An online brand needs a small camera quadcopter for first-time pilots, mostly teenagers and parents buying a gift. They fly indoors and outside in calm, dry air, and watch the picture on a phone. It is a cheap product, and returns would quickly eat its margin. It must therefore arrive ready to fly, survive the post and clumsy landings, and be easy to put right when a propeller breaks.

It travels in a jacket pocket or a small carton, so it has to fold with everything still attached. Opening it must take no tools, and it must stay open in flight. The camera's view needs setting only before take-off, from the horizon downward.

Users will buy spare batteries. They change them without tools and charge them from any 5 V USB supply. A battery put in upside down must not connect. Hair, rain and dust are not design cases, but a blocked rotor is.

| Item | Target or limit |
|---|---|
| Volume | 200,000 a year |
| Mass, ready to fly | 95 g |
| Battery voltage | 3.7 V nominal |
| Folded, with propellers | at most 140 × 95 × 60 mm |
| Open, over the turning propellers | at most 300 × 300 mm |
| Lift at full throttle | at least 1.5 times the weight |
| Hovering time | at least 6 minutes |
| Camera | 720p, from level to at least 40° down |
| Push at any rotor or foot, open | 10 N without damage |
| Cost | low; it decides between equal solutions |

---

**What the air asks for**

I start with the propellers, because hovering time and folded size pull them in opposite directions. For a given lift, ideal hovering power falls as the diameter grows. A 55 mm propeller needs 107/55 = 1.9 times the power of a 107 mm one. I take 107 mm, with two blades.

The rotors stand about 147 mm apart across and 162 mm along. The turning propellers then cover 254 × 269 mm, inside the 300 mm square. The front blades pass over the corners of the nose, more than 6 mm above them.

I estimate 44 g of lift per rotor at 9,300 rpm, which bench tests must confirm. Hovering takes about 7,200 rpm and 2.0 N mm at each rotor.

**Two storeys in a 60 mm box**

The arms reach 73.6 mm at the front and 69.3 mm at the rear, from hinge to rotor. Laid end to end along one side, with 10.9 mm from each rotor to its pod's tip, they need 73.6 + 69.3 + 2 × 10.9 = 165 mm, and I have 140. Laid side by side at one level, each front arm has to pass outside the rear arm's pod and propeller, which widens both flanks.

So I put them at two heights. The rear arms hinge low and fold forward by 120.5°. The front arms hinge high and fold back over them by 132°. The rear propellers end 29.8 mm above the floor, and the front pods begin at 30.8 mm. The price is a fixed order: blades laid along the arms, then the rear arms, then the front ones. The front legs stay fixed, since they hang beside the body when folded.

**A long motor in a thin arm**

A 7 × 20 mm coreless brushed motor gives 0.75 N mm continuously and 0.95 N mm at full throttle. Driving the propeller directly, it falls far short of 2.0 N mm. Geared 4 to 1 at 90 % efficiency it gives 0.75 × 4 × 0.9 = 2.7 N mm continuously and 3.4 N mm at its peak. Hovering is covered; full throttle is for short bursts only. A beginner will hold the stick up, and a motor that burns out in the air drops the craft on whoever is below, so the processor must ease the motors back to 0.75 N mm after a short time. This isn't in the model yet, and the time must be found and proven on the bench before release. That leaves 4 × 44 × 0.75/0.95 = 139 g of lift, enough to fly on.

An upright motor with spur gears stacks a 20 mm can, a gear and two walls, about 25 mm, where the hubs now turn 18 to 19 mm above the arm's underside. It would raise each storey by at least 5 mm, and the folded height from 54 to 64 mm. I lay the motor along the arm instead. Its 10-tooth nylon pinion turns a 40-tooth acetal crown gear of module 0.3. At full throttle the tooth force is 3.4/6 = 0.57 N. A blocked rotor raises it to about 0.57 × 5.6/1.6 = 2 N, and the teeth's strength at that load is still to be worked out.

The rotor shaft is 1.5 mm stainless steel. It is headed with a collar, knurled for gear and stem, and ground where it runs in two oil-soaked bronze bushes. The collar takes the thrust to the upper bush and so sets the running mesh. The lower bush sits in the arm's cover, so the cover's rim has four ribs that centre it in the pod. Rigid cradles clamp the motor; a foam pad only stops rattle.

The polypropylene blades swing on posts between an ABS hub and plate, and spinning throws them straight. One screw holds the propeller, so a buyer can change a blade at home.

**Arms that stay open and break cheaply**

Each arm root turns on two short posts, one from below and one from above, drawn together by a screw. A separate lock would add pieces and something to forget. Instead, the root's upper part is a cam, and a tooth on a springy tongue of the body drops onto a steep flank at both ends of the swing. About 70 N mm starts the fold, some 20 times the rotor's 3.4 N mm reaction, yet it is only 1 N at the fingertips.

The open stop is a wall beside the hinge. A 10 N push at a rear rotor puts 10 × 69.3/11 = 63 N on the outer end of its stop, so that stop is a buttress with 1.7 mm walls. I let the arm's neck fail before the posts and stops, because an arm is cheaper than a body. I estimate 15 N at the rotor for the neck and 25 N for the body.

**Battery and camera**

A fixed cell would rule out spares, and a loose pouch behind a door leaves a soft cell in a child's hand. I put a 600 mAh cell in a hard case with its charger board, USB socket and contact pads. The pack slides in from the tail and latches on a tongue of its own floor. Upside down, two lugs on the lid meet the end of the tunnel's floor and stop it 15 mm short of home, clear of the contacts.

The camera sits in a carrier that tilts in a dome under the chin. A servo would cost mass and money for a setting made before take-off. Two squeezed O-rings hold the angle by friction.

**Pieces, wires and boards**

At 200,000 a year, injection moulding suits all the plastic pieces. Shells, arms and covers are ABS with walls mostly 0.95 to 1.1 mm thick, and drafts of 0.7 to 1° on most drawn faces. Four arms and four covers, all different, mean eight moulds. I accept that for the two-storey fold.

The flight board lies level above the battery tunnel. It carries the power switch, under a tongue of the upper shell. A bought 720p Wi-Fi video board lies in the belly and sends the picture to the phone. Motor leads run through each neck, round the hinge's hub and into the body; those of the rear motors are clipped under the tunnel. At full throttle the supply gives 4 × 1.6 A plus about 0.4 A, or 6.8 A, within the 7 A I allow. A blocked motor would draw 5.6 A, so the processor cuts the motors after 0.2 s above 2 A. With the other three at full throttle that makes 5.6 + 3 × 1.6 + 0.4 = 10.8 A, and the cell's protection opens at 10 A. It must wait longer than the processor, or the processor must cut sooner.

**Putting it together**

Each arm is finished first, propeller included. The stem is pressed on while the shaft's lower end can still stand on an anvil. The camera pod, rear arms and belly go under the lower shell. The flight board, fascia and front arms go on top. Everything is plugged in while the top is open, then six screws close the upper shell. All 34 screws are 1.4 mm thread-forming ones in three lengths.

**Check against the brief**

- Volume: every moulded piece suits 200,000 a year.
- Mass: missed. Shells and camera housing 30 g, arms 39, propellers 6, electronics 8, battery 22, screws and wire 2: about 107 g against 95. I use 107 g below. By my estimates hovering time and, in bursts only, lift still reach their limits at that mass, so before release I ask the buyer whether it may stand; if not, 12 g must come out of the shells and arms, whose walls are already about 1 mm, and the 10 N push must be worked out again.
- Voltage: met, one 3.7 V cell.
- Folded size: met, about 123 × 84 × 54 mm. The rear blades' tips set the width.
- Open size: met, 254 × 269 mm.
- Lift: 4 × 44/107 = 1.64 times the weight in short bursts, to be tested; 139/107 = 1.30 times once the motors are eased back. That is under 1.5, so I also ask the buyer whether bursts are enough; if not, it needs motors that give at least 0.75 × 1.5/1.30 = 0.87 N mm continuously at no more mass.
- Hovering: four motors at 1.0 A and 0.36 A for the rest; 0.85 × 0.6 Ah/4.36 A = 7.0 minutes, to be tested.
- Camera: met, 720p and 45° down.
- 10 N push: I estimate 15 N at a rotor and 21 N for a front leg's root. A push at that foot also bends and twists the arm's neck, which I have yet to work out; to be tested, rear feet included.
- Upside-down battery: met, it stops 15 mm short.
- Staying open in flight, the cut-off of a blocked rotor, and the time after which the motors are eased back: to be tested.
- Ready to fly: propellers and battery come fitted, but the handset isn't drawn or chosen yet.
- Tool-free folding and battery change: met. Charging takes 0.25 A at 5 V, but the battery board's USB socket and circuit have still to be drawn and tried. Changing a blade takes a small screwdriver.
- Cost: not costed; moulds, bought parts and assembly must be priced before release.
- Survival in the post: to be tested in the carton.
- Clumsy landings: not shown. The blow on one foot or rotor needs a sum and drop tests, and a thicker neck if it breaks.

The weak spots are the extra 12 g, which eats into lift and time, the motors' short rating at full throttle, and drives with no seals. The model printed below still has the full 107 g.

design.py (build123d, millimetres) builds the pieces and their assembly, and ends with product, the parts list, where each made piece names the folder of its shop programs. Its other words: bodies: what moves as one, the first standing still; joins: how the copies of a body hold; joints: a tree, each at 0 in the pose drawn; after: joints that move first; holds_by: the pair that keeps a setting, or hand, or load; stops: copies that meet at the end of a range; couples: gears, screws, belts and cables; followers: pushed along until they touch; cables: drawn only; order: each copy with the way it comes from, and how far; show: about six seconds of the product at work; comes_out: pulls right out; limbs: a latch, tab or flap that bends as part of its piece; yearly: how many are made in a year; spec: the ratings, loads, sizes and flows of such a product; turn: leaves its place by turning; drives: what moves each axis; tools: tool points with their payload; balances: it walks, flies, swims or balances. Part 1 of 3:

FILE: design.py
"""Folding camera quadcopter: four geared brushed rotors on swinging arms, a tilting chin camera and a slide-in battery."""

from collections import namedtuple
from functools import cache
from math import acos, atan2, cos, degrees, hypot, pi, radians, sin, sqrt, tan

from build123d import *


SIDES = (1, -1)  # right is +x, the nose points to -y
WALL = 1.1  # shells
THIN = 0.95  # arms and battery case
RIB = 1.2
DRAFT = 1.0
PIN_DRAFT = 0.7  # ribs, bosses and bores
PLAY = 0.2  # between mouldings that move past each other
FILM = 0.03  # between faces that are pushed together and slide on each other
LEAD_IN, RAMP = 0.35, 30  # chamfer on posts and bores; slope of the battery's lead-ins
NIP = 0.02  # by which ribs and saddles are drawn into what they centre
BLEND = 0.35  # on outside edges

# Thread-forming screws and their bosses
SCREW_D, SCREW_HEAD_D, SCREW_HEAD_H = 1.4, 2.7, 1.16
PILOT_D, CLEAR_D, WELL_D, BOSS_D, SCREW_SEAT = 1.1, 1.6, 3.0, 3.2, 1.5

# Body
NOSE_Y, TAIL_Y = -60.3, 55.2
TOP_Z, TOP_Y, TOP_R, CROWN_R = 46.3, -25, 355, 280  # the back's highest point, its radius along and across
NOSE_Z = 44.4
NOSE_HALF, SHOULDER_HALF = 24.9, 26.8
SHOULDER_END = [(27.0, -16.4), (18.0, -9.8)]
SHOULDER_ROUND = (7.0, 5.9)  # across, high
# y, half width at the rim and at the top
FLANK = [(-14, 19.9, 18.0), (0, 19.9, 17.9), (14, 19.6, 17.3), (26, 18.7, 16.1), (37, 16.8, 15.1), (47.6, 14.1, 12.9), (57, 12.9, 11.8)]
FLANK_CHAMFER = 2.8
TAIL_NOTCH = (11.2, 47.8, 35.2)  # its inner front lower corner
SEAM_Z, DECK_Z = 37.5, 34.2  # where the shells meet, before and behind the front arms
LOBE_R, LOBE_Z, CHIN_Z = 4.9, 32.2, 36.5
LAMP_X, LAMP_Z, LAMP_D = 20.3, 37.4, 3.0
LENS_CUP = (5.6, 4.6)  # across and deep
NOSE_RIM, NOSE_BAR_Z, NOSE_BAR_HALF, FASCIA_SET = 1.5, 39.7, 16.3, 1.0
FASCIA_RIB_X = 9
BUTTON_Y, BUTTON_R, BUTTON_NECK, BUTTON_ROOT_Y, BUTTON_SLIT = -11.2, 4.0, 1.9, -5.4, 0.6
SYMBOL_R, SYMBOL_LINE, SYMBOL_GAP, SYMBOL_DEPTH = 2.4, 0.45, 2.8, 0.2
PLUNGER_Y, PLUNGER_D, PLUNGER_GAP = -13.0, 1.6, 0.25
BUTTON_LEAF, BUTTON_LEAF_Y = 0.7, -9.2  # the tongue is so thin from its root to here
BULKHEAD_HALF, LIP_Y, FOOT_D = 17.6, (-8, -1), 5.8
TUB_HALF, TUB_FRONT, TUB_Z = 13.0, -32.3, 17.5  # the battery tunnel and the bay before it
BAY_RIB_H = 4.5
FLEX_HALF, FLEX_Z = 5.4, 25.6  # notch for the camera's flex and its carrier's tails
FOLD_STOP, FOLD_TAB = (12.4, -24.8), (1.6, 7, 3)  # the folded rear pod rests on this tab: its face and middle; thick, long, deep
OPEN_STOP, OPEN_STOP_H = (7.0, 11.0), 7.9  # the rear neck meets its buttress here, along its face from the barrel
STOP_WALL = 1.7  # the buttress's walls
FRONT_STOP = (3.5, 16.0)  # the same for the front neck's wall in the upper shell
HATCH = (6.8, -17.2, -8.2)  # half width and ends of the floor's opening for the leads
CLIP_X, CLIP_Y, CLIP_H = 8.0, (4, 28), 2.4  # forks under the floor hold the rear motors' leads
MOUTH = 0.5  # the tunnel's floor and walls open by this at the tail
FENDER = [(12.4, 30.0), (24.7, 40.2), (24.6, 45.6), (18.4, 49.9), (12.4, 51.0)]
FENDER_TOP = [(28.0, 25.2), (40.3, 25.9), (43.3, 27.7), (53.0, 27.7)]  # y, z at the outer edge
BELLY_HALF, BELLY_FRONT, BELLY_REAR, BELLY_Z = 12.1, -18.5, 55.0, 4.7
BELLY_LIP, BELLY_RAMP_Z = (9.0, -24.0), 9.5
PEG_D, PEG_H = 2.2, 2.5  # pegs of the lower shell that locate the belly and the camera pod
BELLY_SCREW = (8.8, -12.0)
BELLY_VENTS = (5, 4.0, 9.0, 1.4, 10.0)  # count, pitch, length, width, middle y
SHELL_SCREW = (15.2, 26.5)

# Camera
DOME_Y, DOME_Z, DOME_R, DOME_HALF = -40.2, 27.2, 16.2, 13.3  # its centre is the tilt axis
DOME_BACK = [(DOME_HALF, -38.7), (6.6, -32.5)]
BROW, BROW_SIDE, BROW_H = 3.0, 0.7, 4.8  # it flares into the chin, at the front and the sides
CHEEK_R = 9.9  # its flat, round sides
POD_SCREW, POD_PEGS_Y = (11.6, -34.3), (-48.85, -39.6)
CARRIER_HALF, CARRIER_TOP, CARRIER_BOTTOM, CARRIER_FRONT = 5.2, 3.5, -6.2, -15.0  # from the tilt axis
LENS_DROP, LENS_D, WINDOW, WINDOW_DEPTH = 1.3, 7.0, (7.8, 7.4), 1.5
CARRIER_CORNER, APRON_ANGLE, TILT = 1.4, 66, 45
LENS_FLATS, WINDOW_BEVEL = 6.4, 0.4
CARRIER_TAIL = 7.4
TILT_PIN_D, TILT_PIN_X, SADDLE_T = 2.5, 7.8, 1.5
RING_CORD, RING_SQUEEZE = 1.0, 0.2  # an O-ring on each tilt pin keeps the setting
SADDLE_X = CARRIER_HALF + RING_CORD - RING_SQUEEZE
CAMERA_BODY = (7.2, 3.6)  # square and deep
VIDEO_BOARD, VIDEO_Y, VIDEO_Z = (18, 30, 0.8), 11.0, 7.6

# Arms. Each is drawn about its rotor, from the pod's underside, with the hinge at (-reach, offset).
# top is the beam's height at the rotor, lean its tilt across, keel its underside's drop at the step; lift raises the cage and the propeller.
# skew turns the upper step in plan. From the hinge: brace is the neck's cross rib, window the end of the leads' way out.
Arm = namedtuple("Arm", "hinge floor heading hand reach offset step top keel lift lean skew spokes fold brace window")
FRONT = Arm(hinge=(20.9, -25.0), floor=30.8, heading=-41.5, hand=1, reach=73.6, offset=4.35,
            step=54.5, top=9.9, keel=0.6, lift=0, lean=-7, skew=0, spokes=-49, fold=132, brace=12.0, window=8.6)
REAR = Arm(hinge=(17.0, 44.6), floor=5.2, heading=32, hand=-1, reach=69.3, offset=3.9,
           step=50.5, top=9.4, keel=1.1, lift=1.3, lean=7, skew=30, spokes=50, fold=120.5, brace=9.0, window=6.8)
BEAM_HALF, BEAM_BASE, BEAM_RISE = 4.6, -1.5, 4.2  # its half width at that level; the top rises toward the body by the angle
NECK_Z = (3.6, 11.4)
STEP_RUN = (1.4, 2.8)  # where the lower step starts and the upper one ends, behind the step
# Each arm turns on two short posts, one from below and one from above, which a screw draws together at POST_JOINT.
# Posts and stops bear about 25 N at the rotor; the arm's neck, which is the cheaper to replace, gives first at 15 N
BARREL_R, HUB_D, POST_D, POST_JOINT = 5.0, 6.5, 4.4, 6.0
POST_PLAY, HUB_PLAY = 0.1, 0.06  # across, and at each end
NECK_WALL = 1.7  # the neck's ribs and roof, and its outer wall at the step
LEAD_NOTCH = (1.2, 7.0)  # the leads pass the neck's bulkhead beyond this y and under this z
NECK_HOLE, NECK_HOLE_D = (4.9, 1.6), 2.2  # in the neck's top, from the hinge
LEAD_EXIT = {FRONT: (10.2, -1.2, 27), REAR: (7.4, -0.1, 40)}  # the leads leave the neck here, from the hinge, at this angle
# Detent: a tooth on a tongue of the body rides on the barrel's top, which is a cam. At each end of the swing it drops
# behind a lobe onto a steep flank, which draws the arm against its stop. With the wall that bends with it a tongue has 7 N/mm:
# 2 N seated, 7 N and 1 % of strain on the lobe. About 70 N mm (1 N at the rotor, 20 times its reaction) starts the fold.
# Radii are those of the tooth's tip, from the hinge
CAM_Z, TOOTH_R, FLANK_ANGLE = 8.8, 0.6, 48
TOOTH_FREE, TOOTH_SEAT, CAM_FLOOR = 3.9, 4.2, 3.8
NOTCH_END, LOBE_END, RELIEF_START = 20, 17, 36  # degrees from the seat
TONGUE_R, TONGUE_W, TONGUE_SLIT = 5.0, 7.0, 1.0
TONGUE_ROOT = {FRONT: (TUB_HALF - 0.07, 28.5), REAR: (BELLY_HALF - 0.16, BELLY_Z + WALL)}  # x of its outer face, z
TONGUE_T, TONGUE_SWING = {FRONT: (2.2, 1.2), REAR: (1.6, 1.1)}, {FRONT: 4.9, REAR: 6.4}  # thick at its root and its tooth; degrees
POD_R, POD_Z, CAGE_R, CAGE_Z, DISH_Z = 8.75, 10.8, 7.5, 13.5, 12.5
POD_NOSE, POD_NOSE_CORNER, POD_NOSE_Z = 10.9, (9.9, 4.6), 5.3
CAGE_HOLES, CAGE_HOLE = 5, [(2.9, 0), (6.1, -2.3), (6.1, 2.3)]
EAR_Y, SLEEVE_D, SLEEVE_Z, EAR_D = 8.8, 3.6, 6.5, 3.0
VENT_X, VENT_Y, VENT_PITCH, VENT_SIZE, VENT_COUNT = -10.9, 1.95, 3.9, (2.5, 1.5), 4
COVER_GAP, COVER_WELL_Z, SLEEVE_WELL, COVER_SCREW_X = 0.15, 1.3, 1.35, -34
RAIL_Y, RAIL_Z, BRIDGE_Z = 2.4, 2.5, 3.8  # the cover's rails beside the motor, and its rib from sleeve to sleeve
# The cover's rim stands in the pod, under its nose and two ledges; four ribs centre it, and with it the lower bush
RIM_Z, LEDGE_ANGLE, RIM_RIB_D = POD_NOSE_Z - THIN - FILM, 135, 1.6
RIM_RIBS = [(-4.95, 4.95), (5.85, 4.8)]
LEG_TOP, LEG_FOOT = (2.2, 8.5, 4.8, 1.9), (-4.1, 2.2, 3.7, 1.5)  # inner and outer x, inner and outer half width
LEG_SPLAY, LEG_WALL, LEG_ROUND = 1.3, 1.4, (0.55, 0.45)  # its long edges and its sole
TENON, TENON_H, TENON_WALL = (3.0, 8.2, 4.0, 1.65), 4.1, 1.65  # as LEG_TOP; good for 21 N at the foot

# Rotor drive: the motor lies under the vents and turns a crown gear
# At 3.7 V and 1.6 A a rotor runs at about 9300 rpm and lifts about 44 g; it hovers at 7200 rpm, 1.0 A and 2.0 N mm.
MOTOR_D, MOTOR_L, MOTOR_SHAFT_D, MOTOR_SHAFT_L, MOTOR_NOSE_D, MOTOR_LEAD_D = 7, 20, 1.0, 5, 2.5, 0.8
MOTOR_PAD, PAD_SQUEEZE = (14, 4, 1.0, 0.8), 0.35  # foam that takes up the motor's rattle: long, wide, thick, corner
CRADLES, CRADLE_L, CRADLE_Z = (-10.1, -27.1), 1.8, 3.2  # the cover's rigid saddles, which clamp the can against the arm's
MOTOR_X, MOTOR_Z = -8.3, WALL + MOTOR_PAD[2] - PAD_SQUEEZE + MOTOR_D / 2
MOTOR_RPM, MOTOR_TORQUE, GEAR_EFFICIENCY = 37200, (0.00075, 0.00095), 0.9  # under its rotor; N m continuous and at full throttle
MODULE, PINION_TEETH, GEAR_TEETH, PRESSURE_ANGLE, SHIFT, BACKLASH, ROOT_GAP = 0.3, 10, 40, 20, 0.3, 0.09, 0.15
PINION_X, PINION_PRESS = -7.6, 0.03  # the motor's smooth shaft asks for 0.03 to 0.05
PINION_L = MOTOR_X + MOTOR_SHAFT_L - PINION_X  # it is pressed on until the ram meets the shaft's end
CROWN_R_IN, CROWN_R_OUT, GEAR_WEB, GEAR_HUB_D = 5.85, 6.65, 1.0, 3.3
GEAR_HOLES, GEAR_HOLE_D, GEAR_HOLES_R = 5, 2.6, 3.7
SHAFT_D, SHAFT_Z, SHAFT_L, SHAFT_CHAMFER, PRESS = 1.5, 1.8, 15.5, 0.25, 0.04
SHAFT_TIP_D, SHAFT_SHOULDER = 1.3, 11.3  # the knurled tip passes through the upper bush
KNURLS = [(3.4, 6.2), (12.1, 15.1)]  # along the shaft, under the gear and under the stem
BUSH_D, BUSH_L, BUSH_Z, TOWER_D, CRUSH = 3.0, 2.5, (2.2, 9.1), 5.0, 0.07
END_PLAY = (0.15, 0.06)  # under the gear and over the collar; the upper bush sets the running mesh, the lower one takes a push from above
COLLAR_D, COLLAR_T = 2.4, 0.5  # the gear is pressed against it, and it carries the thrust to the upper bush
COLLAR_Z = BUSH_Z[1] - END_PLAY[1] - COLLAR_T
RATIO = GEAR_TEETH / PINION_TEETH

# Propellers, from the pod's underside
HUB_L, HUB_W, STEM_D = 19.0, 7.0, 3.8
STEM_Z, HUB_Z, ROOT_Z, PLATE_Z, PROP_TOP = 13.6, 18.0, 19.4, 21.7, 23.3
PIVOT_X, PIVOT_D, BLADE_PLAY = 6.0, 2.4, 0.2
SPIGOT_D, SPIGOT_FLATS, SPIGOT_Z = 3.4, 2.8, 21.1  # the stem's top drives the hub by two flats, and the plate is screwed down on it
PIVOT_SEAT, PLATE_WELL = 0.7, 1.2
BLADE_ROOT_R, BLADE_BOSS_X, BLADE_MOUND = 3.4, 7.0, (4.2, 9)  # the mound's x and radius
BLADE_PLAN = [(2.4, -2.4), (4.0, -3.9), (9.6, -6.7), (47.5, -3.8), (47.3, 4.1), (9.6, 6.7), (4.0, 3.7), (2.4, 2.4)]  # from the pivot; +y leads
# x, rise, pitch, camber, thickness
BLADE_ROWS = [(2, 0.0, 0, 0.1, 1.5), (4, 0.0, 6, 0.15, 1.4), (7, -0.5, 16, 0.5, 1.2), (10, -0.95, 20, 0.7, 1.1),
              (15, -0.9, 20, 0.7, 1.05), (30, -0.1, 15, 0.6, 0.95), (49, 0.6, 9.5, 0.5, 0.85)]
PROP_POSE = {FRONT: 47.4, REAR: -51.8}
STOWED = {FRONT: (0, 94, -92), REAR: (-14, 102, -86)}  # a rotor and its two blades, laid along the arm for folding
BLADE_POSE = 1.7
BLADE_SWING = (-114, 104)  # a blade's lead until it meets the plate, and its lag until it meets the hub

# Flight board and what plugs into it
BOARD_Z, BOARD_T, BOARD_CORNER = 37.2, 0.8, 0.8
BOARD = [(6.8, -24.0), (6.8, -13.5), (17.2, -13.5), (17.2, 21.8), (11.8, 21.8), (11.8, 30.0)]
BOARD_SCREWS, BOARD_REST, REST_D = [(14.8, 3.0), (14.8, 19.0)], (12.9, -12.3), 2.0  # the rests take the push on the button
SWITCH_Y, SWITCH_W, SWITCH_H, SWITCH_BODY_H, SWITCH_KNOB_D, SWITCH_TRAVEL = -12.0, 6, 4.3, 3.5, 3.5, 0.25
SOCKET, SOCKET_WELL, SOCKET_PINS_Y = (4.25, 5.5, 3.4), 3.2, 4.45  # the 1.25 mm two-way socket, from its mouth
PLUG_OUT, PIN_PITCH, LEAD_D = 1.4, 1.25, 0.6
SOCKETS = {"front right": (14.2, -13.5), "front left": (-14.2, -13.5), "rear right": (8.7, -13.5),
           "rear left": (-8.7, -13.5), "lamps": (4.0, -24.0), "video": (-2.7, -24.0)}
WAYS = {name: 4 if name == "video" else 2 for name in SOCKETS}
BAROMETER, FOAM = (0.0, 1.0), (9.6, 3.6, 3)  # a ring of foam round the sensor: across, its window, thick
FOAM_CUP_D, FOAM_SQUEEZE = 4.8, 0.8  # a cup of the upper shell shuts the window, so that air comes only through the foam
# Each battery contact is a hairpin whose back lies on a wall of the lower shell, so that the wall carries the spring's load.
CONTACT_X, CONTACT_Y, CONTACT_W, CONTACT_T, CONTACT_TAIL_W, CONTACT_HOLE_D = 4.2, -6.5, 4.0, 0.3, 1.4, 1.5
CONTACT_TAIL, CONTACT_BACK, CONTACT_FOOT, CONTACT_TIP = 1.4, 17.0, 0.35, 1.0  # its straight lengths
CONTACT_BEND_R, CONTACT_LEAN, CONTACT_RETURN = 0.9, 15, 55
CONTACT_PRELOAD = 10  # its leaf stands so many degrees further out than it sits: 1.3 mm, for 2.6 N
CONTACT_WALL_Z, CONTACT_RIB_X = 32.0, 8.0

# Battery pack
PACK_HALF, PACK_FRONT, PACK_END, PACK_Z = 11.45, -3.0, 63.0, (18.7, 31.3)
CAP_HALF, CAP_Z = (12.9, 10.5), 36.9
CELL, CELL_Y, CELL_Z, CELL_RAIL = (20, 41.5, 9), 7.0, 21.0, (5.0, 9, 31)  # it is taped on two rails: their x and ends
KEY_X, KEY_Y, KEY_H = 9.0, (40, 48), 2.2  # two square lugs on the lid stop an upturned pack at the tunnel's floor
BOARD_GRIP, CASE_RIBS = 1.5, ((-9, -3), (0.2, 3))  # height of the ribs behind the board; the case's stand beside a resistor
LID_STOP_GAP, LID_STOP_LEAD = 0.1, 0.5  # the lid's rear rib to the case's end wall, and its lead-in
LID_ROOT_R = 0.5  # at the roots of the lugs and of that rib
PACK_NOSE = 0.55  # lead-in all round its front
PACK_BOARD, CELL_PADS = (20.6, 10.3, 0.8), (-8.3, 1.6)  # the cell's plus and minus leads land at these x
CELL_LEAD_D, PAD_SIZE, PAD_RISE = 1.2, (CONTACT_W + 0.6, 5), 2.0  # the contacts' pads lie so far above the board's middle
BOARD_KEY, PAD_SILL = 1.6, 20.3  # a clipped corner lets the board in one way only; the contacts enter above the sill
USB_NOTCH, CHARGE_LAMP = (3.1, 8.0), (-3.4, 1.6)  # the lamp's x, and its window in the lid
HOOK_Y, HOOK_W, HOOK_Z, HOOK_BARB, HOOK_NOSE = (5.0, 51.5), 2.8, 22.8, 0.5, 1.5  # the lid's four snap hooks
LATCH_HALF, LATCH_T, LATCH_ROOT, LATCH_TIP, LATCH_SLIT = 6.0, 1.5, 39.0, 60.8, 1.0
BARB_Y, BARB_H, BARB_RAMP, LATCH_TAB, LATCH_SWING, LATCH_STOP = 53.0, 1.1, 3.0, (1.6, 2.6), 4.7, 2.5
ROOF_RIB_X, ROOF_RIB_Y, ROOF_LEAD = 7.0, 32.0, 1.0


# ---------------------------------------------------------------- plain solids

def slope(angle):
    return tan(radians(angle))


def polar(r, angle, about=(0, 0)):
    return about[0] + r * cos(radians(angle)), about[1] + r * sin(radians(angle))


def both_sides(half):
    """An outline from its right half, which runs toward +y."""
    return [*half, *[(-x, y) for x, y in reversed(half)]]


def rectangle(x0, x1, y0, y1):
    return [(x0, y0), (x1, y0), (x1, y1), (x0, y1)]


def outline(points):
    """A closed wire. A point of four numbers is reached by an arc through the last two."""
    return Wire([Edge.make_three_point_arc(a[:2], b[2:], b[:2]) if len(b) == 4 else Edge.make_line(a[:2], b)
                 for a, b in zip(points, points[1:] + points[:1])])


def inset(wire, by):
    return wire.offset_2d(-by, kind=Kind.INTERSECTION) if by else wire


def prism(points, z0, z1, draft=0.0, less=0.0, on=Plane.XY):
    """The outline, less a margin, drawn from z0 to z1; it narrows on the way by the draft."""
    wire = points if isinstance(points, Wire) else outline(list(points))
    start = Pos(0, 0, z0) * inset(wire, less)
    if not draft:
        return on.location * Solid.extrude(Face(start), (0, 0, z1 - z0))
    return on.location * Solid.make_loft([start, Pos(0, 0, z1) * inset(wire, less + abs(z1 - z0) * slope(draft))], ruled=True)


def block(x0, x1, y0, y1, z0, z1, draft=0.0):
    return prism(rectangle(*sorted((x0, x1)), *sorted((y0, y1))), z0, z1, draft)


def peg(at, d, z0, z1, draft=0.0):
    """An upright round of diameter d at z0."""
    plane = Plane((*at, z0), z_dir=(0, 0, 1 if z1 > z0 else -1))
    return Solid.make_cone(d / 2, d / 2 - abs(z1 - z0) * slope(draft), abs(z1 - z0),
                           plane) if draft else Solid.make_cylinder(d / 2, abs(z1 - z0), plane)


def post(at, d, z0, z1, draft=PIN_DRAFT, lead=LEAD_IN):
    """An upright round from z0, of diameter d at its chamfered end z1."""
    r, way = d / 2, 1 if z1 > z0 else -1
    return Pos(*at) * turned([(0, z0), (r + abs(z1 - z0) * slope(draft), z0), (r + lead * slope(draft), z1 - way * lead), (r - lead, z1), (0, z1)])


def mouth(at, d, z, way, lead=LEAD_IN):
    """The lead-in of a bore of diameter d that starts at z and runs up (1) or down (-1)."""
    return Solid.make_cone(d / 2 + lead, d / 2 - lead / 2, 1.5 * lead, Plane((*at, z), z_dir=(0, 0, way)))


def pilot(at, z0, z1):
    """A cored hole for a thread-forming screw, from its mouth to its floor."""
    return peg(at, PILOT_D + 0.08, z0, z1, PIN_DRAFT)


def rod(d, x0, x1, y=0.0, z=0.0):
    return Solid.make_cylinder(d / 2, abs(x1 - x0), Plane((min(x0, x1), y, z), z_dir=(1, 0, 0)))


def turned(points):
    """A profile of (r, z) revolved about z."""
    return Solid.revolve(Face(Plane.XZ.location * outline(points)), 360, Axis.Z)


def pair(*solids):
    """Each solid of the right side, and its mirror image."""
    return [copy for solid in solids for copy in (solid, solid.mirror(Plane.YZ))]


def handed(shape, hand):
    return shape if hand > 0 else shape.mirror(Plane.XZ)


def between(rows, x):
    """The rows' values at x, by straight lines."""
    a, b = next(((a, b) for a, b in zip(rows, rows[1:]) if x <= b[0]), rows[-2:])
    return [u + (v - u) * (x - a[0]) / (b[0] - a[0]) for u, v in zip(a[1:], b[1:])]


ALONG_Y = Plane((0, 0, 0), x_dir=(1, 0, 0), z_dir=(0, -1, 0))  # outlines in (x, z); its z runs toward the nose
ALONG_X = Plane.YZ  # outlines in (y, z)


# ---------------------------------------------------------------- arms

def pivot(arm):
    return -arm.reach, arm.offset


def arm_place(arm, side):
    """Where an arm's rotor stands, with the arm's x pointing outward."""
    x, y = polar(arm.offset * arm.hand, arm.heading - 90, polar(arm.reach, arm.heading, arm.hinge))
    return Location((side * x, y, arm.floor), (0, 0, arm.heading if side > 0 else 180 - arm.heading))


def neck_face(arm):
    """The neck's straight face, from the beam to where it touches the barrel. It is the open stop."""
    start = (-arm.step - STEP_RUN[1], -BEAM_HALF)
    dx, dy = start[0] + arm.reach, start[1] - arm.offset
    return start, polar(BARREL_R, degrees(atan2(dy, dx) - acos(BARREL_R / hypot(dx, dy))) - 3, pivot(arm))


def arm_plan(arm):
    start, touch = neck_face(arm)
    flare, end = polar(BARREL_R, 62, pivot(arm)), (-arm.step - 4.5, BEAM_HALF)
    return [(0, -BEAM_HALF), (0, BEAM_HALF), end, (*flare, (flare[0] + end[0]) / 2, (flare[1] + end[1]) / 2 - 0.45),
            (*touch, *polar(BARREL_R, 160, pivot(arm))), start]


def beam_top(arm, less=0.0):
    return Plane((0, 0, arm.top - less), z_dir=(slope(BEAM_RISE), -slope(arm.lean), 1))


def underside(arm, lift=0.0):
    """The arm's lower edge in (x, z), from the pod's nose to the barrel."""
    return [(20, lift), (-POD_R - 2, lift), (-arm.step - STEP_RUN[0] + lift * 0.65, lift - arm.keel),
            (-arm.step - STEP_RUN[1] - 0.3 + lift * 0.65, NECK_Z[0] + lift), (-arm.reach - 20, NECK_Z[0] + lift)]


def upper_step(arm, less=0.0):
    """What lies over the neck, up to the step; with less, a wall so thick as well."""
    neck = NECK_Z[1] - less
    side = [(-40, neck), (-STEP_RUN[1], neck), (STEP_RUN[1], neck + 6.4), (-40, neck + 6.4)]
    return Pos(-arm.step, BEAM_HALF) * Rot(0, 0, -arm.skew) * Pos(less * 0.4, 0) * prism(side, -30, 30, on=ALONG_Y)


def beam(arm, less=0.0):
    """Beam, neck and barrel as one solid; with less, the room inside them, open below."""
    bottom = [(20, -2), (-arm.reach - 20, -2)] if less else underside(arm)
    solid = prism(arm_plan(arm), BEAM_BASE, 17, DRAFT, less) & prism([*bottom, (-arm.reach - 20, 18), (20, 18)], -15, 15, on=ALONG_Y)
    solid = (solid - upper_step(arm, less)).split(beam_top(arm, less), Keep.BOTTOM).solid()
    return solid if less else solid.fillet(BLEND, solid.edges().filter_by(lambda e: e.length > 30 and e.center().Z > arm.top))


def pod_nose_plan():
    x, y = POD_NOSE_CORNER
    return [(0, -POD_R + 0.9), (3.4, -POD_R + 0.75), (x, -y), (x, y, POD_NOSE, 0), (3.4, POD_R - 0.75), (0, POD_R - 0.9)]


def pod(arm, less=0.0):
    """The round pod with its cage and blunt nose; with less, the room inside."""
    top, cage, dish = POD_Z + arm.lift, CAGE_Z + arm.lift, DISH_Z + arm.lift
    waist = POD_R - top * slope(DRAFT)
    if less:
        drum = turned([(0, -0.5), (POD_R - less, -0.5), (waist - less * 1.1, top), (waist - less * 1.1 - 0.5, dish - less), (0, dish - less + 0.3)])
    else:
        drum = turned([(0, 0), (POD_R, 0), (waist, top), (waist - 0.15, top), (waist - 0.2, top + 1), (CAGE_R, cage),
                       (CAGE_R - 1, cage), (CAGE_R - 1.15, dish), (TOWER_D / 2, dish + 0.4), (0, dish + 0.4)])
    nose = prism(pod_nose_plan(), -0.5 if less else 0, POD_NOSE_Z - less, DRAFT, less)
    return [drum, nose if less >= THIN / 2 else nose.fillet(BLEND, nose.edges().group_by(Axis.Z)[-1].filter_by(lambda e: e.center().X > 4))]


def motor_bay():
    """The beam's room, up to the motor's front face."""
    return block(-100, MOTOR_X + 0.16, -20, 20, -2, 30, PIN_DRAFT)


def tooth_angle(arm):
    """Where the detent's tooth stands on the open arm's barrel: straight toward the body's middle."""
    return (180 - arm.heading) * arm.hand % 360


def arm_windows(arm):
    """What is cut from the arm's lower edge: the notches for the cover's sleeves and the leads' way out of the barrel."""
    r, end = BARREL_R + 1.5, tooth_angle(arm) + NOTCH_END
    window = [(0, 0), (arm.window + 0.5, -0.4), (arm.window - 1, r), (0, r), (*polar(r, end), *polar(r, 170))]
    return [*[peg((0, s * EAR_Y), SLEEVE_D + 0.4, -1, SLEEVE_Z, PIN_DRAFT) for s in SIDES], Pos(*pivot(arm)) * prism(window, 2, CAM_Z)]


def cam_cuts(arm):
    """A notch at each end of the swing, and the relief between their two lobes."""
    seat, way, out = tooth_angle(arm), polar(1, FLANK_ANGLE), BARREL_R + 1
    x, y = TOOTH_SEAT + TOOTH_R * (1 - way[0]), TOOTH_R * way[1]  # the seated tooth touches the flank here
    flank = [(r, y + (r - x) / slope(FLANK_ANGLE)) for r in (out, CAM_FLOOR)]
    notch = prism([*flank, polar(CAM_FLOOR, -NOTCH_END / 2), polar(BARREL_R - 0.3, 1 - NOTCH_END), polar(out, 1 - NOTCH_END)], CAM_Z, NECK_Z[1])
    first, last, middle, rim = seat - arm.fold, seat, seat - arm.fold / 2, BARREL_R - 0.15
    relief = [polar(out, first + LOBE_END), polar(rim, first + LOBE_END), polar(TOOTH_SEAT, first + RELIEF_START),
              (*polar(TOOTH_SEAT, last - RELIEF_START), *polar(TOOTH_SEAT, middle)), polar(rim, last - LOBE_END),
              polar(out, last - LOBE_END), polar(2 * out, middle)]
    cuts = [Rot(0, 0, first) * notch, Rot(0, 0, last) * notch.mirror(Plane.XZ), prism(relief, CAM_Z, NECK_Z[1])]
    return [Pos(*pivot(arm)) * cut for cut in cuts]


def cover_screws(arm):
    return [(-arm.step + 4, 0), (COVER_SCREW_X, 0)]


SADDLES = [VENT_X - VENT_PITCH * k for k in (0.5, VENT_COUNT - 0.4)]


def bush_seat(z0, z1):
    """A bore with six flats, which the bush crushes, from its mouth to its shoulder."""
    flats = [polar((BUSH_D - CRUSH) / 2 / cos(radians(30)), a) for a in range(0, 360, 60)]
    return (peg((0, 0), BUSH_D + PLAY, z0, z1) & prism(flats, z0, z1)) + mouth((0, 0), BUSH_D - CRUSH, z0, 1 if z1 > z0 else -1, 0.25)


def neck_ribs(arm):
    """They close the neck into cells, and tie the hub to the barrel and to the face that meets the open stop."""
    x, low, top, hinge = -arm.step - STEP_RUN[1], NECK_Z[0] + WALL + PLAY, NECK_Z[1] + 3, Pos(*pivot(arm))
    run, fall, half = x - RIB / 2 + arm.reach, arm.offset + 0.2, NECK_WALL / 2 + 0.08
    spine = hinge * Rot(0, 0, -degrees(atan2(fall, run)))
    notch = block(x - 2, x + 1, LEAD_NOTCH[0], BEAM_HALF, 0, LEAD_NOTCH[1], PIN_DRAFT)
    return [block(x - RIB, x, -BEAM_HALF, BEAM_HALF, top, low, PIN_DRAFT) - notch,
            spine * block(0, hypot(run, fall), -half, half, top, low, PIN_DRAFT),
            *[spine * block(at - half, at + half, -BARREL_R - 1, 0, top, low, PIN_DRAFT) for at in (0, arm.brace)]]


def neck_pads(arm):
    """They thicken the neck's roof and its step, and the outer wall where the beam's moment enters the neck."""
    x = -arm.step - STEP_RUN[1]
    y = BEAM_HALF - NECK_WALL - 0.3
    plan = [(x - 7, BEAM_HALF + 2), (x - 2, y), (x + 2, y), (x + 6, BEAM_HALF), (x + 6, BEAM_HALF + 2)]
    return [upper_step(arm, NECK_WALL), prism(plan, 17, LEAD_NOTCH[1], PIN_DRAFT)]


def stem_well():
    return peg((0, 0), STEM_D + 2 * PLAY, STEM_Z + 2, STEM_Z - 0.5)


@cache
def arm_body(arm):
    can = rod(MOTOR_D, MOTOR_X - MOTOR_L - 1, MOTOR_X, z=MOTOR_Z)
    with BuildPart() as part:
        add([beam(arm), *pod(arm)])
        add([beam(arm, THIN) & motor_bay(), *pod(arm, THIN)], mode=Mode.SUBTRACT)
        add(block(MOTOR_X - 1, -5, -2.3, 2.3, -1, MOTOR_Z + 2.3, PIN_DRAFT), mode=Mode.SUBTRACT)  # way for the pinion
        add(arm_windows(arm), mode=Mode.SUBTRACT)
        # screw ears beside the pod
        add([peg((0, s * EAR_Y), EAR_D + 0.1, SLEEVE_Z, POD_Z + arm.lift - 0.1, PIN_DRAFT) for s in SIDES])
        add([pilot((0, s * EAR_Y), SLEEVE_Z, POD_Z + arm.lift - 0.9) for s in SIDES], mode=Mode.SUBTRACT)
        # motor saddles, the stop behind the motor and the cover's bosses
        inside = beam(arm, THIN / 2)
        add([(block(x - 0.5, x + 0.5, -5, 5, 14, MOTOR_Z + 1.5, PIN_DRAFT) & inside) - can for x in SADDLES])
        add(block(MOTOR_X - MOTOR_L - 1.1, MOTOR_X - MOTOR_L, -5, 5, 14, MOTOR_Z + 1.6, PIN_DRAFT) & inside)
        add([peg(at, BOSS_D + 0.1, 16, COVER_WELL_Z + THIN, PIN_DRAFT) & inside for at in cover_screws(arm)])
        add([pilot(at, COVER_WELL_Z + THIN, arm.top) for at in cover_screws(arm)], mode=Mode.SUBTRACT)
        # the neck's ribs, the hinge's hub and the detent's cam
        add([rib & inside for rib in (*neck_ribs(arm), *neck_pads(arm))])
        hinge, end = pivot(arm), NECK_Z[0] - PLAY + HUB_PLAY
        add([post(hinge, HUB_D, NECK_Z[1] - 0.5, end, lead=0.2), peg(hinge, 2 * BARREL_R - THIN - 0.2, NECK_Z[1] - 0.3, CAM_Z)])
        for z, way in ((NECK_Z[1], -1), (end, 1)):
            bore = POST_D + POST_PLAY + 2 * abs(z - POST_JOINT) * slope(PIN_DRAFT)
            add([peg(hinge, bore, z, POST_JOINT, PIN_DRAFT), mouth(hinge, bore, z, way, 0.3)], mode=Mode.SUBTRACT)
        add([*cam_cuts(arm), peg((hinge[0] + NECK_HOLE[0], hinge[1] + NECK_HOLE[1]), NECK_HOLE_D, CAM_Z, NECK_Z[1])], mode=Mode.SUBTRACT)
        # ledges over the cover's rim
        ledge = block(CROWN_R_OUT + 0.35, POD_R, -0.6, 0.6, CAGE_Z + arm.lift, RIM_Z + FILM, PIN_DRAFT) & pod(arm, THIN / 2)[0]
        add([Rot(0, 0, s * LEDGE_ANGLE) * ledge for s in SIDES])
        # tower for the upper bush; under a raised cage it is wider, and the stem's foot is sunk in it
        add(peg((0, 0), TOWER_D + (1 if arm.lift else 0), DISH_Z + arm.lift, BUSH_Z[1], PIN_DRAFT))
        add([bush_seat(BUSH_Z[1], BUSH_Z[1] + BUSH_L), peg((0, 0), SHAFT_D + 0.9, BUSH_Z[1], CAGE_Z + arm.lift, PIN_DRAFT), stem_well()],
            mode=Mode.SUBTRACT)
        # openings of the cage
        with BuildSketch() as opening:
            Polygon(*CAGE_HOLE, align=None)
            fillet(opening.vertices(), 0.7)
        holes = extrude(opening.sketch, amount=3, mode=Mode.PRIVATE)
        add([Rot(0, 0, arm.spokes + k * 360 / CAGE_HOLES) * Pos(-0.35, 0, DISH_Z + arm.lift - 2) * holes for k in range(CAGE_HOLES)],
            mode=Mode.SUBTRACT)
        # vents over the motor
        with BuildSketch(Plane.XY.offset(arm.top - 1)):
            with Locations(*[(VENT_X - k * VENT_PITCH, s * VENT_Y) for k in range(VENT_COUNT) for s in SIDES]):
                SlotOverall(*VENT_SIZE)
        extrude(amount=5, mode=Mode.SUBTRACT)
    return part.part


def tenon_plan():
    inner, outer, wide, narrow = TENON
    return [(inner, -wide), (outer, -narrow), (outer, narrow), (inner, wide)]


@cache
def arm_cover(arm):
    """Closes the arm from below, carries the lower bush and the motor's lower saddles"""
    gap = THIN + COVER_GAP
    tail = -arm.reach + BARREL_R + 1
    with BuildPart() as part:
        add([prism(arm_plan(arm), BEAM_BASE, 6, less=gap) & block(tail, MOTOR_X - 0.1, -9, 9, -2, 7),
             peg((0, 0), 2 * (POD_R - gap), 0, 6), prism(pod_nose_plan(), 0, 6, less=gap)])
        add(block(MOTOR_X - 1, -5, -2.1, 2.1, 0, 6))
        add(prism([*underside(arm), *reversed(underside(arm, WALL))], -15, 15, on=ALONG_Y), mode=Mode.INTERSECT)
        # the sleeves are too thin to sink a screw's head in, so they end above it
        add([peg((0, s * EAR_Y), SLEEVE_D + 0.1, SLEEVE_WELL, SLEEVE_Z, PIN_DRAFT) for s in SIDES])
        add([block(-1.6, 1.6, s * (EAR_Y - 3), s * (EAR_Y - 1.4), 0.5, SLEEVE_WELL + 1.2) for s in SIDES])
        add(block(-RIB / 2, RIB / 2, 1.4 - EAR_Y, EAR_Y - 1.4, 0.5, BRIDGE_Z, PIN_DRAFT))
        # the rim, with a way for the pinion, and its centring ribs; at the front it is filled to a socket for the leg
        r, way = POD_R - gap - 0.02, block(-POD_R, -1, -2.4, 2.4, 0, RIM_Z + 1)
        add(turned([(r, 0.5), (r - 0.1, RIM_Z), (r - 1.05, RIM_Z), (r - 1.15, 0.5)]) - way)
        nose = prism(pod_nose_plan(), 0.5, RIM_Z, 1.5, gap + 0.02)
        add((nose if arm == FRONT else nose - peg((0, 0), 2 * r - 1, 0, RIM_Z + 1)) & block(TENON[0] - RIB - 0.1, POD_NOSE, -9, 9, 0, 6, PIN_DRAFT))
        room = Part() + pod(arm, THIN - NIP)
        add([post((x, s * y), RIM_RIB_D, 0.5, RIM_Z - 0.3, lead=0.5) & room for x, y in RIM_RIBS for s in SIDES])
        add([peg((0, s * EAR_Y), d, 0, deep) for s in SIDES for d, deep in ((CLEAR_D, SLEEVE_Z), (SCREW_HEAD_D + 0.1, SLEEVE_WELL))],
            mode=Mode.SUBTRACT)
        # a trough under the motor, from the tower to the nearer screw
        half, front, boss = BEAM_HALF - gap, MOTOR_X - 0.1, WELL_D / 2 + WALL
        trough = block(COVER_SCREW_X + boss, front, -half, half, 0.2, RAIL_Z) + block(front - 1, -TOWER_D / 2 + 1, -2.1, 2.1, 0.2, RAIL_Z)
        add(trough.cut(block(COVER_SCREW_X, front - 2, -RAIL_Y, RAIL_Y, WALL, 5), rod(MOTOR_D + 2 * PLAY, COVER_SCREW_X, MOTOR_X + 0.5, z=MOTOR_Z),
                       *[block(MOTOR_X + 2, 0, s * RIB / 2, s * 3, WALL, 5) for s in SIDES]))
        can = rod(MOTOR_D - 2 * NIP, COVER_SCREW_X, MOTOR_X, z=MOTOR_Z)
        add([block(x - CRADLE_L / 2, x + CRADLE_L / 2, 0.05 - half, half - 0.05, 0.5, CRADLE_Z) - can for x in CRADLES])
        add(peg((0, 0), TOWER_D + 0.1, 0.5, BUSH_Z[0] + BUSH_L, PIN_DRAFT))
        # a rib grips the leads in the notch of the neck's bulkhead
        x = -arm.step - STEP_RUN[1]
        add(block(x - RIB - 0.1, x - 0.2, LEAD_NOTCH[0] + PLAY, half - PLAY, NECK_Z[0] + 0.6, LEAD_NOTCH[1] - MOTOR_LEAD_D))
        add([peg(cover_screws(arm)[0], 2 * boss, 0.6 - arm.keel, COVER_WELL_Z + THIN),
             block(COVER_SCREW_X - boss, COVER_SCREW_X + boss, -half, half, 0.2, COVER_WELL_Z + THIN)])
        add([hole for at in cover_screws(arm) for hole in (peg(at, WELL_D, BEAM_BASE, COVER_WELL_Z), peg(at, CLEAR_D, 0, 4))], mode=Mode.SUBTRACT)
        if arm == FRONT:
            add(prism(tenon_plan(), -0.5, RIM_Z + 0.5, PIN_DRAFT, -0.13), mode=Mode.SUBTRACT)
        add([bush_seat(BUSH_Z[0] + BUSH_L, BUSH_Z[0]), peg((0, 0), SHAFT_D + 0.8, WALL, 5)], mode=Mode.SUBTRACT)
    return part.part


def make_motor_pad():
    with BuildPart() as part:
        with BuildSketch():
            RectangleRounded(*MOTOR_PAD[:2], MOTOR_PAD[3])
        extrude(amount=MOTOR_PAD[2])
    return part.part


def leg_solid(at_foot=0.0, beyond=0.0, at_top=0.0):
    """The front leg's wedge; with the walls at its foot and top, the channel in it, which is open toward the body."""
    wires = []
    for z, less in ((beyond, at_top), (-FRONT.floor - beyond, at_foot)):
        inner, outer, wide, narrow, y = between([(-FRONT.floor, *LEG_FOOT, -LEG_SPLAY), (0, *LEG_TOP, 0)], z)
        flare, back = (wide - narrow) / (outer - inner), inner - (1 if less else 0)
        a, b = wide + (inner - back) * flare - less * 1.08, narrow + less * flare - less * 1.08
        wires.append(Pos(0, y, z) * outline([(back, -a), (outer - less, -b), (outer - less, b), (back, a)]))
    return Solid.make_loft(wires, ruled=True)


def leg_ends(less=0.0):
    """Keeps the leg between its top and its sole, which both have draft."""
    rise = 0.12
    return prism([(LEG_TOP[0] - 3, -less + 0.05), (LEG_TOP[1] + 2, -less - rise), (LEG_TOP[1] + 2, -FRONT.floor + less + 0.3),
                  (LEG_FOOT[0] - 3, -FRONT.floor + less - 0.05)], -9, 9, on=ALONG_Y)


def tenon():
    """Carries the leg's channel on into the cover, at nearly its full section."""
    lead = prism(tenon_plan(), TENON_H - 1.2, TENON_H + 0.2, RAMP, -0.3) + prism(tenon_plan(), -1, TENON_H - 1.2, less=-0.3)
    return (prism(tenon_plan(), -0.6, TENON_H + 1) & lead).split(Plane((TENON[0], 0, TENON_H), z_dir=(slope(DRAFT), 0, 1)), Keep.BOTTOM)


def tenon_hollow(wall=TENON_WALL):
    """Open at the top and toward the body."""
    inner, outer, wide, narrow = TENON
    half = lambda x: between([(inner, wide), (outer, narrow)], x)[0] - wall * 1.08
    plan = [(x, s * half(x)) for x, s in ((inner - 0.5, -1), (outer - wall, -1), (outer - wall, 1), (inner - 0.5, 1))]
    return prism(plan, -1, TENON_H + 1).split(Plane((inner, 0, 0.1), z_dir=(-slope(DRAFT), 0, 1)), Keep.TOP)


@cache
def leg():
    with BuildPart() as part:
        add(leg_solid(beyond=1) & leg_ends())
        fillet(part.edges().filter_by(lambda e: e.length > 20), LEG_ROUND[0])
        fillet(part.edges().filter_by(lambda e: e.center().Z < 1 - FRONT.floor), LEG_ROUND[1])
        add(leg_solid(1.0, 1, LEG_WALL) & leg_ends(1.6), mode=Mode.SUBTRACT)
        add(tenon())
        add(tenon_hollow(), mode=Mode.SUBTRACT)
    return part.part


def mirrored(shape):
    with BuildPart() as part:
        add(shape.mirror(Plane.XZ))
    return part.part


def make_front_right_arm():
    return arm_body(FRONT)


def make_front_left_arm():
    return mirrored(arm_body(FRONT))


def make_rear_left_arm():
    return arm_body(REAR)


def make_rear_right_arm():
    return mirrored(arm_body(REAR))


def make_front_right_cover():
    return arm_cover(FRONT)


def make_front_left_cover():
    return mirrored(arm_cover(FRONT))


def make_rear_left_cover():
    return arm_cover(REAR)


def make_rear_right_cover():
    return mirrored(arm_cover(REAR))


def make_right_leg():
    return leg()


def make_left_leg():
    return mirrored(leg())


# ---------------------------------------------------------------- rotor drive

PINION_R = MODULE * PINION_TEETH / 2
PINION_BASE_R = PINION_R * cos(radians(PRESSURE_ANGLE))
PINION_TIP_R, PINION_ROOT_R = PINION_R + MODULE * (1 + SHIFT), PINION_R - MODULE * (1 - SHIFT) - ROOT_GAP
CROWN_ROOT_Z, CROWN_TIP_Z = MOTOR_Z + PINION_TIP_R + ROOT_GAP, MOTOR_Z + PINION_ROOT_R + ROOT_GAP


def pinion_half_tooth(r):
    """Half the angle that a pinion tooth spans at radius r, in radians."""
    involute = lambda a: tan(a) - a
    at_pitch = (pi / 2 + 2 * SHIFT * slope(PRESSURE_ANGLE)) / PINION_TEETH
    return at_pitch + involute(radians(PRESSURE_ANGLE)) - involute(acos(min(PINION_BASE_R / r, 1)))


def make_pinion():
    points = []
    for k in range(PINION_TEETH):
        at = lambda r, way: polar(r, k * 360 / PINION_TEETH + way * degrees(pinion_half_tooth(r)))
        middle = (PINION_BASE_R + PINION_TIP_R) / 2
        points += [at(PINION_ROOT_R, -1), at(PINION_BASE_R, -1), (*at(PINION_TIP_R, -1), *at(middle, -1)),
                   at(PINION_TIP_R, 1), (*at(PINION_BASE_R, 1), *at(middle, 1)), at(PINION_ROOT_R, 1)]
    with BuildPart() as part:
        add(prism(points, 0, PINION_L))
        Hole((MOTOR_SHAFT_D - PINION_PRESS) / 2)
        add([mouth((0, 0), MOTOR_SHAFT_D, z, way, 0.25) for z, way in ((0, 1), (PINION_L, -1))], mode=Mode.SUBTRACT)
    return part.part


def crown_tooth():
    """One tooth on +x. At each radius it is the rack tooth that runs with the pinion there."""
    wires = []
    for r in (CROWN_R_IN, (CROWN_R_IN + CROWN_R_OUT) / 2, CROWN_R_OUT - 0.05):
        rolling = r / RATIO
        flank = tan(acos(PINION_BASE_R / rolling))
        half = lambda z: max(rolling * (pi / PINION_TEETH - pinion_half_tooth(rolling)) - BACKLASH / 2 + (z - MOTOR_Z - rolling) * flank, 0.04)
        foot = MOTOR_Z + PINION_TIP_R + FILM
        side = [(half(CROWN_TIP_Z), CROWN_TIP_Z), (half(foot), foot), (half(foot), CROWN_ROOT_Z + FILM)]
        wires.append(ALONG_X.offset(r).location * outline(both_sides(side)))
    return Solid.make_loft(wires, ruled=True)


def make_crown_gear():
    bottom, top, web = BUSH_Z[0] + BUSH_L + END_PLAY[0], COLLAR_Z, CROWN_ROOT_Z + GEAR_WEB
    with BuildPart() as part:
        add(turned([(0, bottom), (GEAR_HUB_D / 2 - 0.05, bottom), (GEAR_HUB_D / 2, CROWN_ROOT_Z), (CROWN_R_OUT, CROWN_ROOT_Z),
                    (CROWN_R_OUT, web), (GEAR_HUB_D / 2, web), (GEAR_HUB_D / 2 - 0.05, top), (0, top)]))
        tooth = crown_tooth()
        add([Rot(0, 0, (k + 0.5) * 360 / GEAR_TEETH) * tooth for k in range(GEAR_TEETH)])
        add([peg(polar(GEAR_HOLES_R, k * 360 / GEAR_HOLES), GEAR_HOLE_D, bottom, top) for k in range(GEAR_HOLES)], mode=Mode.SUBTRACT)
        add([peg((0, 0), SHAFT_D - PRESS, bottom, top), mouth((0, 0), SHAFT_D - PRESS, top, -1, 0.25)], mode=Mode.SUBTRACT)
    return part.part

def shaft_profile(stock=0.0):
    """In (r, z), with the stock for grinding on its journals."""
    r, tip, c = SHAFT_D / 2 + stock, SHAFT_TIP_D / 2, SHAFT_CHAMFER
    z0, z1 = COLLAR_Z - SHAFT_Z, COLLAR_Z - SHAFT_Z + COLLAR_T
    return [(0, 0), (r - c, 0), (r, c), (r, z0), (COLLAR_D / 2, z0), (COLLAR_D / 2, z1), (r, z1), (r, SHAFT_SHOULDER),
            (tip, SHAFT_SHOULDER + 2 * c), (tip, SHAFT_L - c), (tip - c, SHAFT_L), (0, SHAFT_L)]


def make_rotor_shaft():
    with BuildPart() as part:
        add(turned(shaft_profile()))
    return part.part


def make_bush():
    with BuildPart() as part:
        add(peg((0, 0), BUSH_D, 0, BUSH_L))
        Hole((SHAFT_D + FILM) / 2)
        chamfer(part.edges().filter_by(GeomType.CIRCLE), 0.1)
    return part.part


def make_motor():
    with BuildPart() as part:
        add(peg((0, 0), MOTOR_D, -MOTOR_L, 0))
        fillet(part.edges().group_by(Axis.Z)[-1], 0.4)
        add(peg((0, 0), MOTOR_NOSE_D, 0, 0.5))
        add([peg((0, 0), MOTOR_D - 1, -MOTOR_L, 0.4 - MOTOR_L), peg((0, 0), MOTOR_SHAFT_D + 0.06, 2 - MOTOR_L, 1)], mode=Mode.SUBTRACT)
    return part.part


def make_motor_shaft():
    with BuildPart() as part:
        add(peg((0, 0), MOTOR_SHAFT_D, 3 - MOTOR_L, MOTOR_SHAFT_L))
        chamfer(part.edges().group_by(Axis.Z)[-1], 0.1)
    return part.part


# ---------------------------------------------------------------- propellers

def spigot(z0, z1, play=0.0, draft=0.0):
    half = (SPIGOT_FLATS + play) / 2
    return peg((0, 0), SPIGOT_D + play, z0, z1, draft) & block(-SPIGOT_D, SPIGOT_D, -half, half, z0, z1, draft)


def stem(lift):
    """It is pressed on until the floor of its bore meets the shaft's end."""
    shoulder, top = HUB_Z + lift, SPIGOT_Z + lift
    with BuildPart() as part:
        add([peg((0, 0), STEM_D, shoulder, STEM_Z, DRAFT), spigot(shoulder, top - LEAD_IN, draft=PIN_DRAFT)])
        extrude(part.faces().sort_by(Axis.Z)[-1], amount=LEAD_IN, taper=RAMP)
        add([peg((0, 0), SHAFT_TIP_D - PRESS, STEM_Z, SHAFT_Z + SHAFT_L), peg((0, 0), PILOT_D, STEM_Z, top),
             mouth((0, 0), SHAFT_TIP_D - PRESS, STEM_Z, 1)], mode=Mode.SUBTRACT)
    return part.part


def make_stem():
    return stem(FRONT.lift)


def make_rear_stem():
    return stem(REAR.lift)


def make_hub():
    with BuildPart() as part:
        with BuildSketch(Plane.XY.offset(HUB_Z)):
            SlotOverall(HUB_L, HUB_W)
        extrude(amount=ROOT_Z - HUB_Z)
        add([peg((s * PIVOT_X, 0), PIVOT_D, ROOT_Z, PLATE_Z + PIVOT_SEAT) for s in SIDES])
        chamfer(part.edges().group_by(Axis.Z)[-1], 0.3)
        add(spigot(HUB_Z, ROOT_Z, PLAY / 2), mode=Mode.SUBTRACT)
    return part.part


def make_hub_plate():
    with BuildPart() as part:
        with BuildSketch(Plane.XY.offset(PLATE_Z)):
            SlotOverall(HUB_L, HUB_W)
        extrude(amount=PROP_TOP - PLATE_Z)
        fillet(part.edges().group_by(Axis.Z)[-1], 0.3)
        add(peg((0, 0), WELL_D + 1.5, PLATE_Z, SPIGOT_Z))
        add([peg((s * PIVOT_X, 0), PIVOT_D + 0.1, PLATE_Z, PLATE_Z + PIVOT_SEAT) for s in SIDES], mode=Mode.SUBTRACT)
        add([peg((0, 0), WELL_D - 0.1, PROP_TOP, PROP_TOP - PLATE_WELL), peg((0, 0), CLEAR_D, SPIGOT_Z, PROP_TOP)], mode=Mode.SUBTRACT)
    return part.part


def blade_sheet(below=0.0):
    """The blade's twisted, cambered aerofoil, wider than its outline; with below, all that lies so far under its mean line."""
    wires = []
    for k in range(20):
        x = BLADE_ROWS[0][0] + (BLADE_ROWS[-1][0] - BLADE_ROWS[0][0]) * (k / 19) ** 1.6
        rise, pitch, camber, thick = (sum(v) / 3 for v in zip(*(between(BLADE_ROWS, max(x + d, BLADE_ROWS[0][0])) for d in (-1.2, 0, 1.2))))
        half = 8 - 0.06 * x
        edge = lambda y, up: (y, rise + y * slope(pitch) - camber * 0.6 + up)
        crest = lambda up: (0, rise + camber * 0.4 + up)
        if below:
            points = [edge(-half, 0), (*edge(half, 0), *crest(0)), (half, -below), (-half, -below)]
        else:
            points = [edge(-half, 0.35), (*edge(half, 0.35), *crest(thick / 2)), edge(half, -0.35), (*edge(-half, -0.35), *crest(-thick / 2))]
        wires.append(ALONG_X.offset(x).location * outline(points))
    return Solid.make_loft(wires)


@cache
def blade():
    """Leads toward +y, so it turns anticlockwise. Its origin is the middle of its root."""
    half = (PLATE_Z - ROOT_Z - BLADE_PLAY) / 2
    with BuildPart() as part:
        with BuildSketch(Plane.XY.offset(-8)) as plan:
            Polygon(*BLADE_PLAN, align=None)
            fillet(plan.vertices().filter_by(lambda v: v.X > 40), 1.5)
            fillet(plan.vertices().filter_by(lambda v: 8 < v.X < 12), 7)
        blank = extrude(amount=16)
        add(blade_sheet(), mode=Mode.INTERSECT)
        # the root runs out in a mound above the blade and a rib under it
        x, r = BLADE_MOUND
        cap = turned([(0, -1.5), (sqrt(r * r - (r - half - 1.5) ** 2), -1.5), (0, half, *polar(r, 70, (0, half - r)))])
        a, b = polar(BLADE_ROOT_R, 76), (BLADE_BOSS_X - 1.2, 1.5)
        add([(Pos(x, 0) * cap & blank) - blade_sheet(8), peg((0, 0), 2 * BLADE_ROOT_R, -half, half),
             prism([a, (a[0], -a[1]), (b[0], -b[1]), (*b, BLADE_BOSS_X, 0)], -half, 0)])
        Hole((PIVOT_D + 0.2) / 2)
    return part.part


def make_blade_a():
    return mirrored(blade())


def make_blade_b():
    return blade()


# ---------------------------------------------------------------- body

def top_z(y):
    return TOP_Z - (y - TOP_Y) ** 2 / (2 * TOP_R) if y > TOP_Y else TOP_Z - (TOP_Z - NOSE_Z) * ((y - TOP_Y) / (NOSE_Y - TOP_Y)) ** 2


def side_x(y):
    return NOSE_HALF + (SHOULDER_HALF - NOSE_HALF) * (y - NOSE_Y) / (SHOULDER_END[0][1] - NOSE_Y)


def back_section(y, less=0.0):
    """The crowned back with its two round shoulders, in (x, z)."""
    (across, high), w = SHOULDER_ROUND, side_x(y) - less
    x, top = side_x(y) - across, top_z(y) - less
    z, a, b = top - x * x / (2 * CROWN_R), across - less, high - less
    shoulder = [(w, z - b), (w - 0.55 * b * slope(DRAFT), z - 0.45 * b), (x + 0.55 * a, z - 0.55 * a * x / CROWN_R), (x, z)]
    foot = (w + (z - b - 25) * slope(DRAFT), 25)
    flip = lambda p: (-p[0], p[1])
    return Wire([Edge.make_line(foot, shoulder[0]), Edge.make_bezier(*shoulder), Edge.make_three_point_arc((x, z), (0, top), (-x, z)),
                 Edge.make_bezier(*map(flip, reversed(shoulder))), Edge.make_line(flip(shoulder[0]), flip(foot)), Edge.make_line(flip(foot), foot)])


def flank_section(y, rim, edge, less):
    z = top_z(y) - edge * edge / (2 * CROWN_R)
    knee, lean = rim - (z - FLANK_CHAMFER - DECK_Z) * slope(DRAFT), (rim - edge) / FLANK_CHAMFER
    return outline(both_sides([(rim + 10 * slope(DRAFT) - less, DECK_Z - 10), (knee - less, z - FLANK_CHAMFER - less * 0.35),
                               (edge - 2 * lean - less * hypot(1, lean), z + 2)]))


@cache
def upper_skin(less=0.0):
    """The upper shell's outer body, running on below its rim; with less, the room inside."""
    back = Solid.make_loft([ALONG_Y.offset(-y).location * back_section(y, less) for y in range(-61, 60, 12)])
    flanks = Solid.make_loft([ALONG_Y.offset(-y).location * flank_section(y, rim, edge, less) for y, rim, edge in FLANK])
    (x0, y0), (x1, y1) = SHOULDER_END
    front = prism(both_sides([(30, NOSE_Y - 0.15 - less * 0.2), (30, y0 - (30 - x0) * (y1 - y0) / (x0 - x1)),
                              (x1 - 2, y1 + 2 * (y1 - y0) / (x0 - x1))]), 28, 50, PIN_DRAFT, less)
    notch = block(TAIL_NOTCH[0] - less, 30, TAIL_NOTCH[1] - less, 70, 20 if less else TAIL_NOTCH[2], 50)
    skin = ((back & (front + flanks)) & block(-40, 40, -70, TAIL_Y - less, 29, 50, 0)).cut(*pair(notch)).solid()
    return skin if less else skin.fillet(BLEND, skin.edges().filter_by(lambda e: e.center().Y < NOSE_Y + 0.5 and e.center().Z > 30))


def neck_line(arm, shift=0.0):
    """The open stop's face in the body's plan, from outside inward; shift moves it away from the neck."""
    place = arm_place(arm, 1)
    a, b = ((place * Pos(x, arm.hand * y)).position for x, y in neck_face(arm))
    along = (b - a).normalized()
    away = Vector(-along.Y, along.X) * arm.hand * (shift - (NECK_Z[0] - BEAM_BASE) * slope(DRAFT) + 0.02)
    return [((p + away).X, (p + away).Y) for p in (a - along * 3, b)]


def by_neck(along, away=0.0, arm=REAR):
    """A point of the body's plan, along the open right neck's face from its barrel, and away from that face."""
    outer, barrel = neck_line(arm, away)
    return polar(along, degrees(atan2(outer[1] - barrel[1], outer[0] - barrel[0])), barrel)


def arm_slot(z0, z1, grow=0.0, draft=0.0):
    """Room for the front right arm's neck. Its front edge is the open stop, in both shells, and stays where it is when the room grows."""
    (x, y), line = FRONT.hinge, neck_line(FRONT, 0.04 - grow)
    return prism([line[0], (32, -35), (32, -11.3), (x - 3.5, -11.3), (x - 6.2, y + 3), (x - 6.2, y - 2), line[1]], z0, z1, draft, -grow)


def nose_opening(less):
    """The upper half of what the nose's rim surrounds, with the rim as thick as less."""
    return back_section(NOSE_Y, less)


def upper_cuts():
    """What lies under the upper shell's stepped rim, and its windows."""
    neck_top = FRONT.floor + NECK_Z[1] + PLAY
    return [block(-60, 60, -90, -25, 0, SEAM_Z), block(-60, 60, -26, 90, 0, DECK_Z), *pair(arm_slot(30, neck_top, 0.25, PIN_DRAFT)),
            prism(nose_opening(NOSE_RIM), -NOSE_Y - WALL - 0.5, -NOSE_Y + 1, on=ALONG_Y)]


def button_slit():
    r, neck = BUTTON_R + BUTTON_SLIT, BUTTON_NECK + BUTTON_SLIT
    keyhole = lambda r, n, end: [(n, end), (-n, end), (-n, BUTTON_Y + sqrt(r * r - n * n)), (n, BUTTON_Y + sqrt(r * r - n * n), 0, BUTTON_Y - r)]
    return prism(keyhole(r, neck, BUTTON_ROOT_Y), TOP_Z - 3, TOP_Z + 1) - prism(keyhole(BUTTON_R, BUTTON_NECK, BUTTON_ROOT_Y + 1), TOP_Z - 4, TOP_Z + 2)


def upper_post(arm, roof, reach):
    """The right hinge's post from above, with a cross of ribs that the arm bears on."""
    (x, y), half = arm.hinge, RIB / 2 + 0.05
    cross = [block(x - a, x + a, y - b, y + b, roof, arm.floor + NECK_Z[1] + HUB_PLAY, PIN_DRAFT) for a, b in ((reach, half), (half, reach))]
    return [post(arm.hinge, POST_D, roof, arm.floor + POST_JOINT), *cross]


def lower_post(arm):
    return post(arm.hinge, POST_D, arm.floor + NECK_Z[0] - PLAY - 0.3, arm.floor + POST_JOINT)
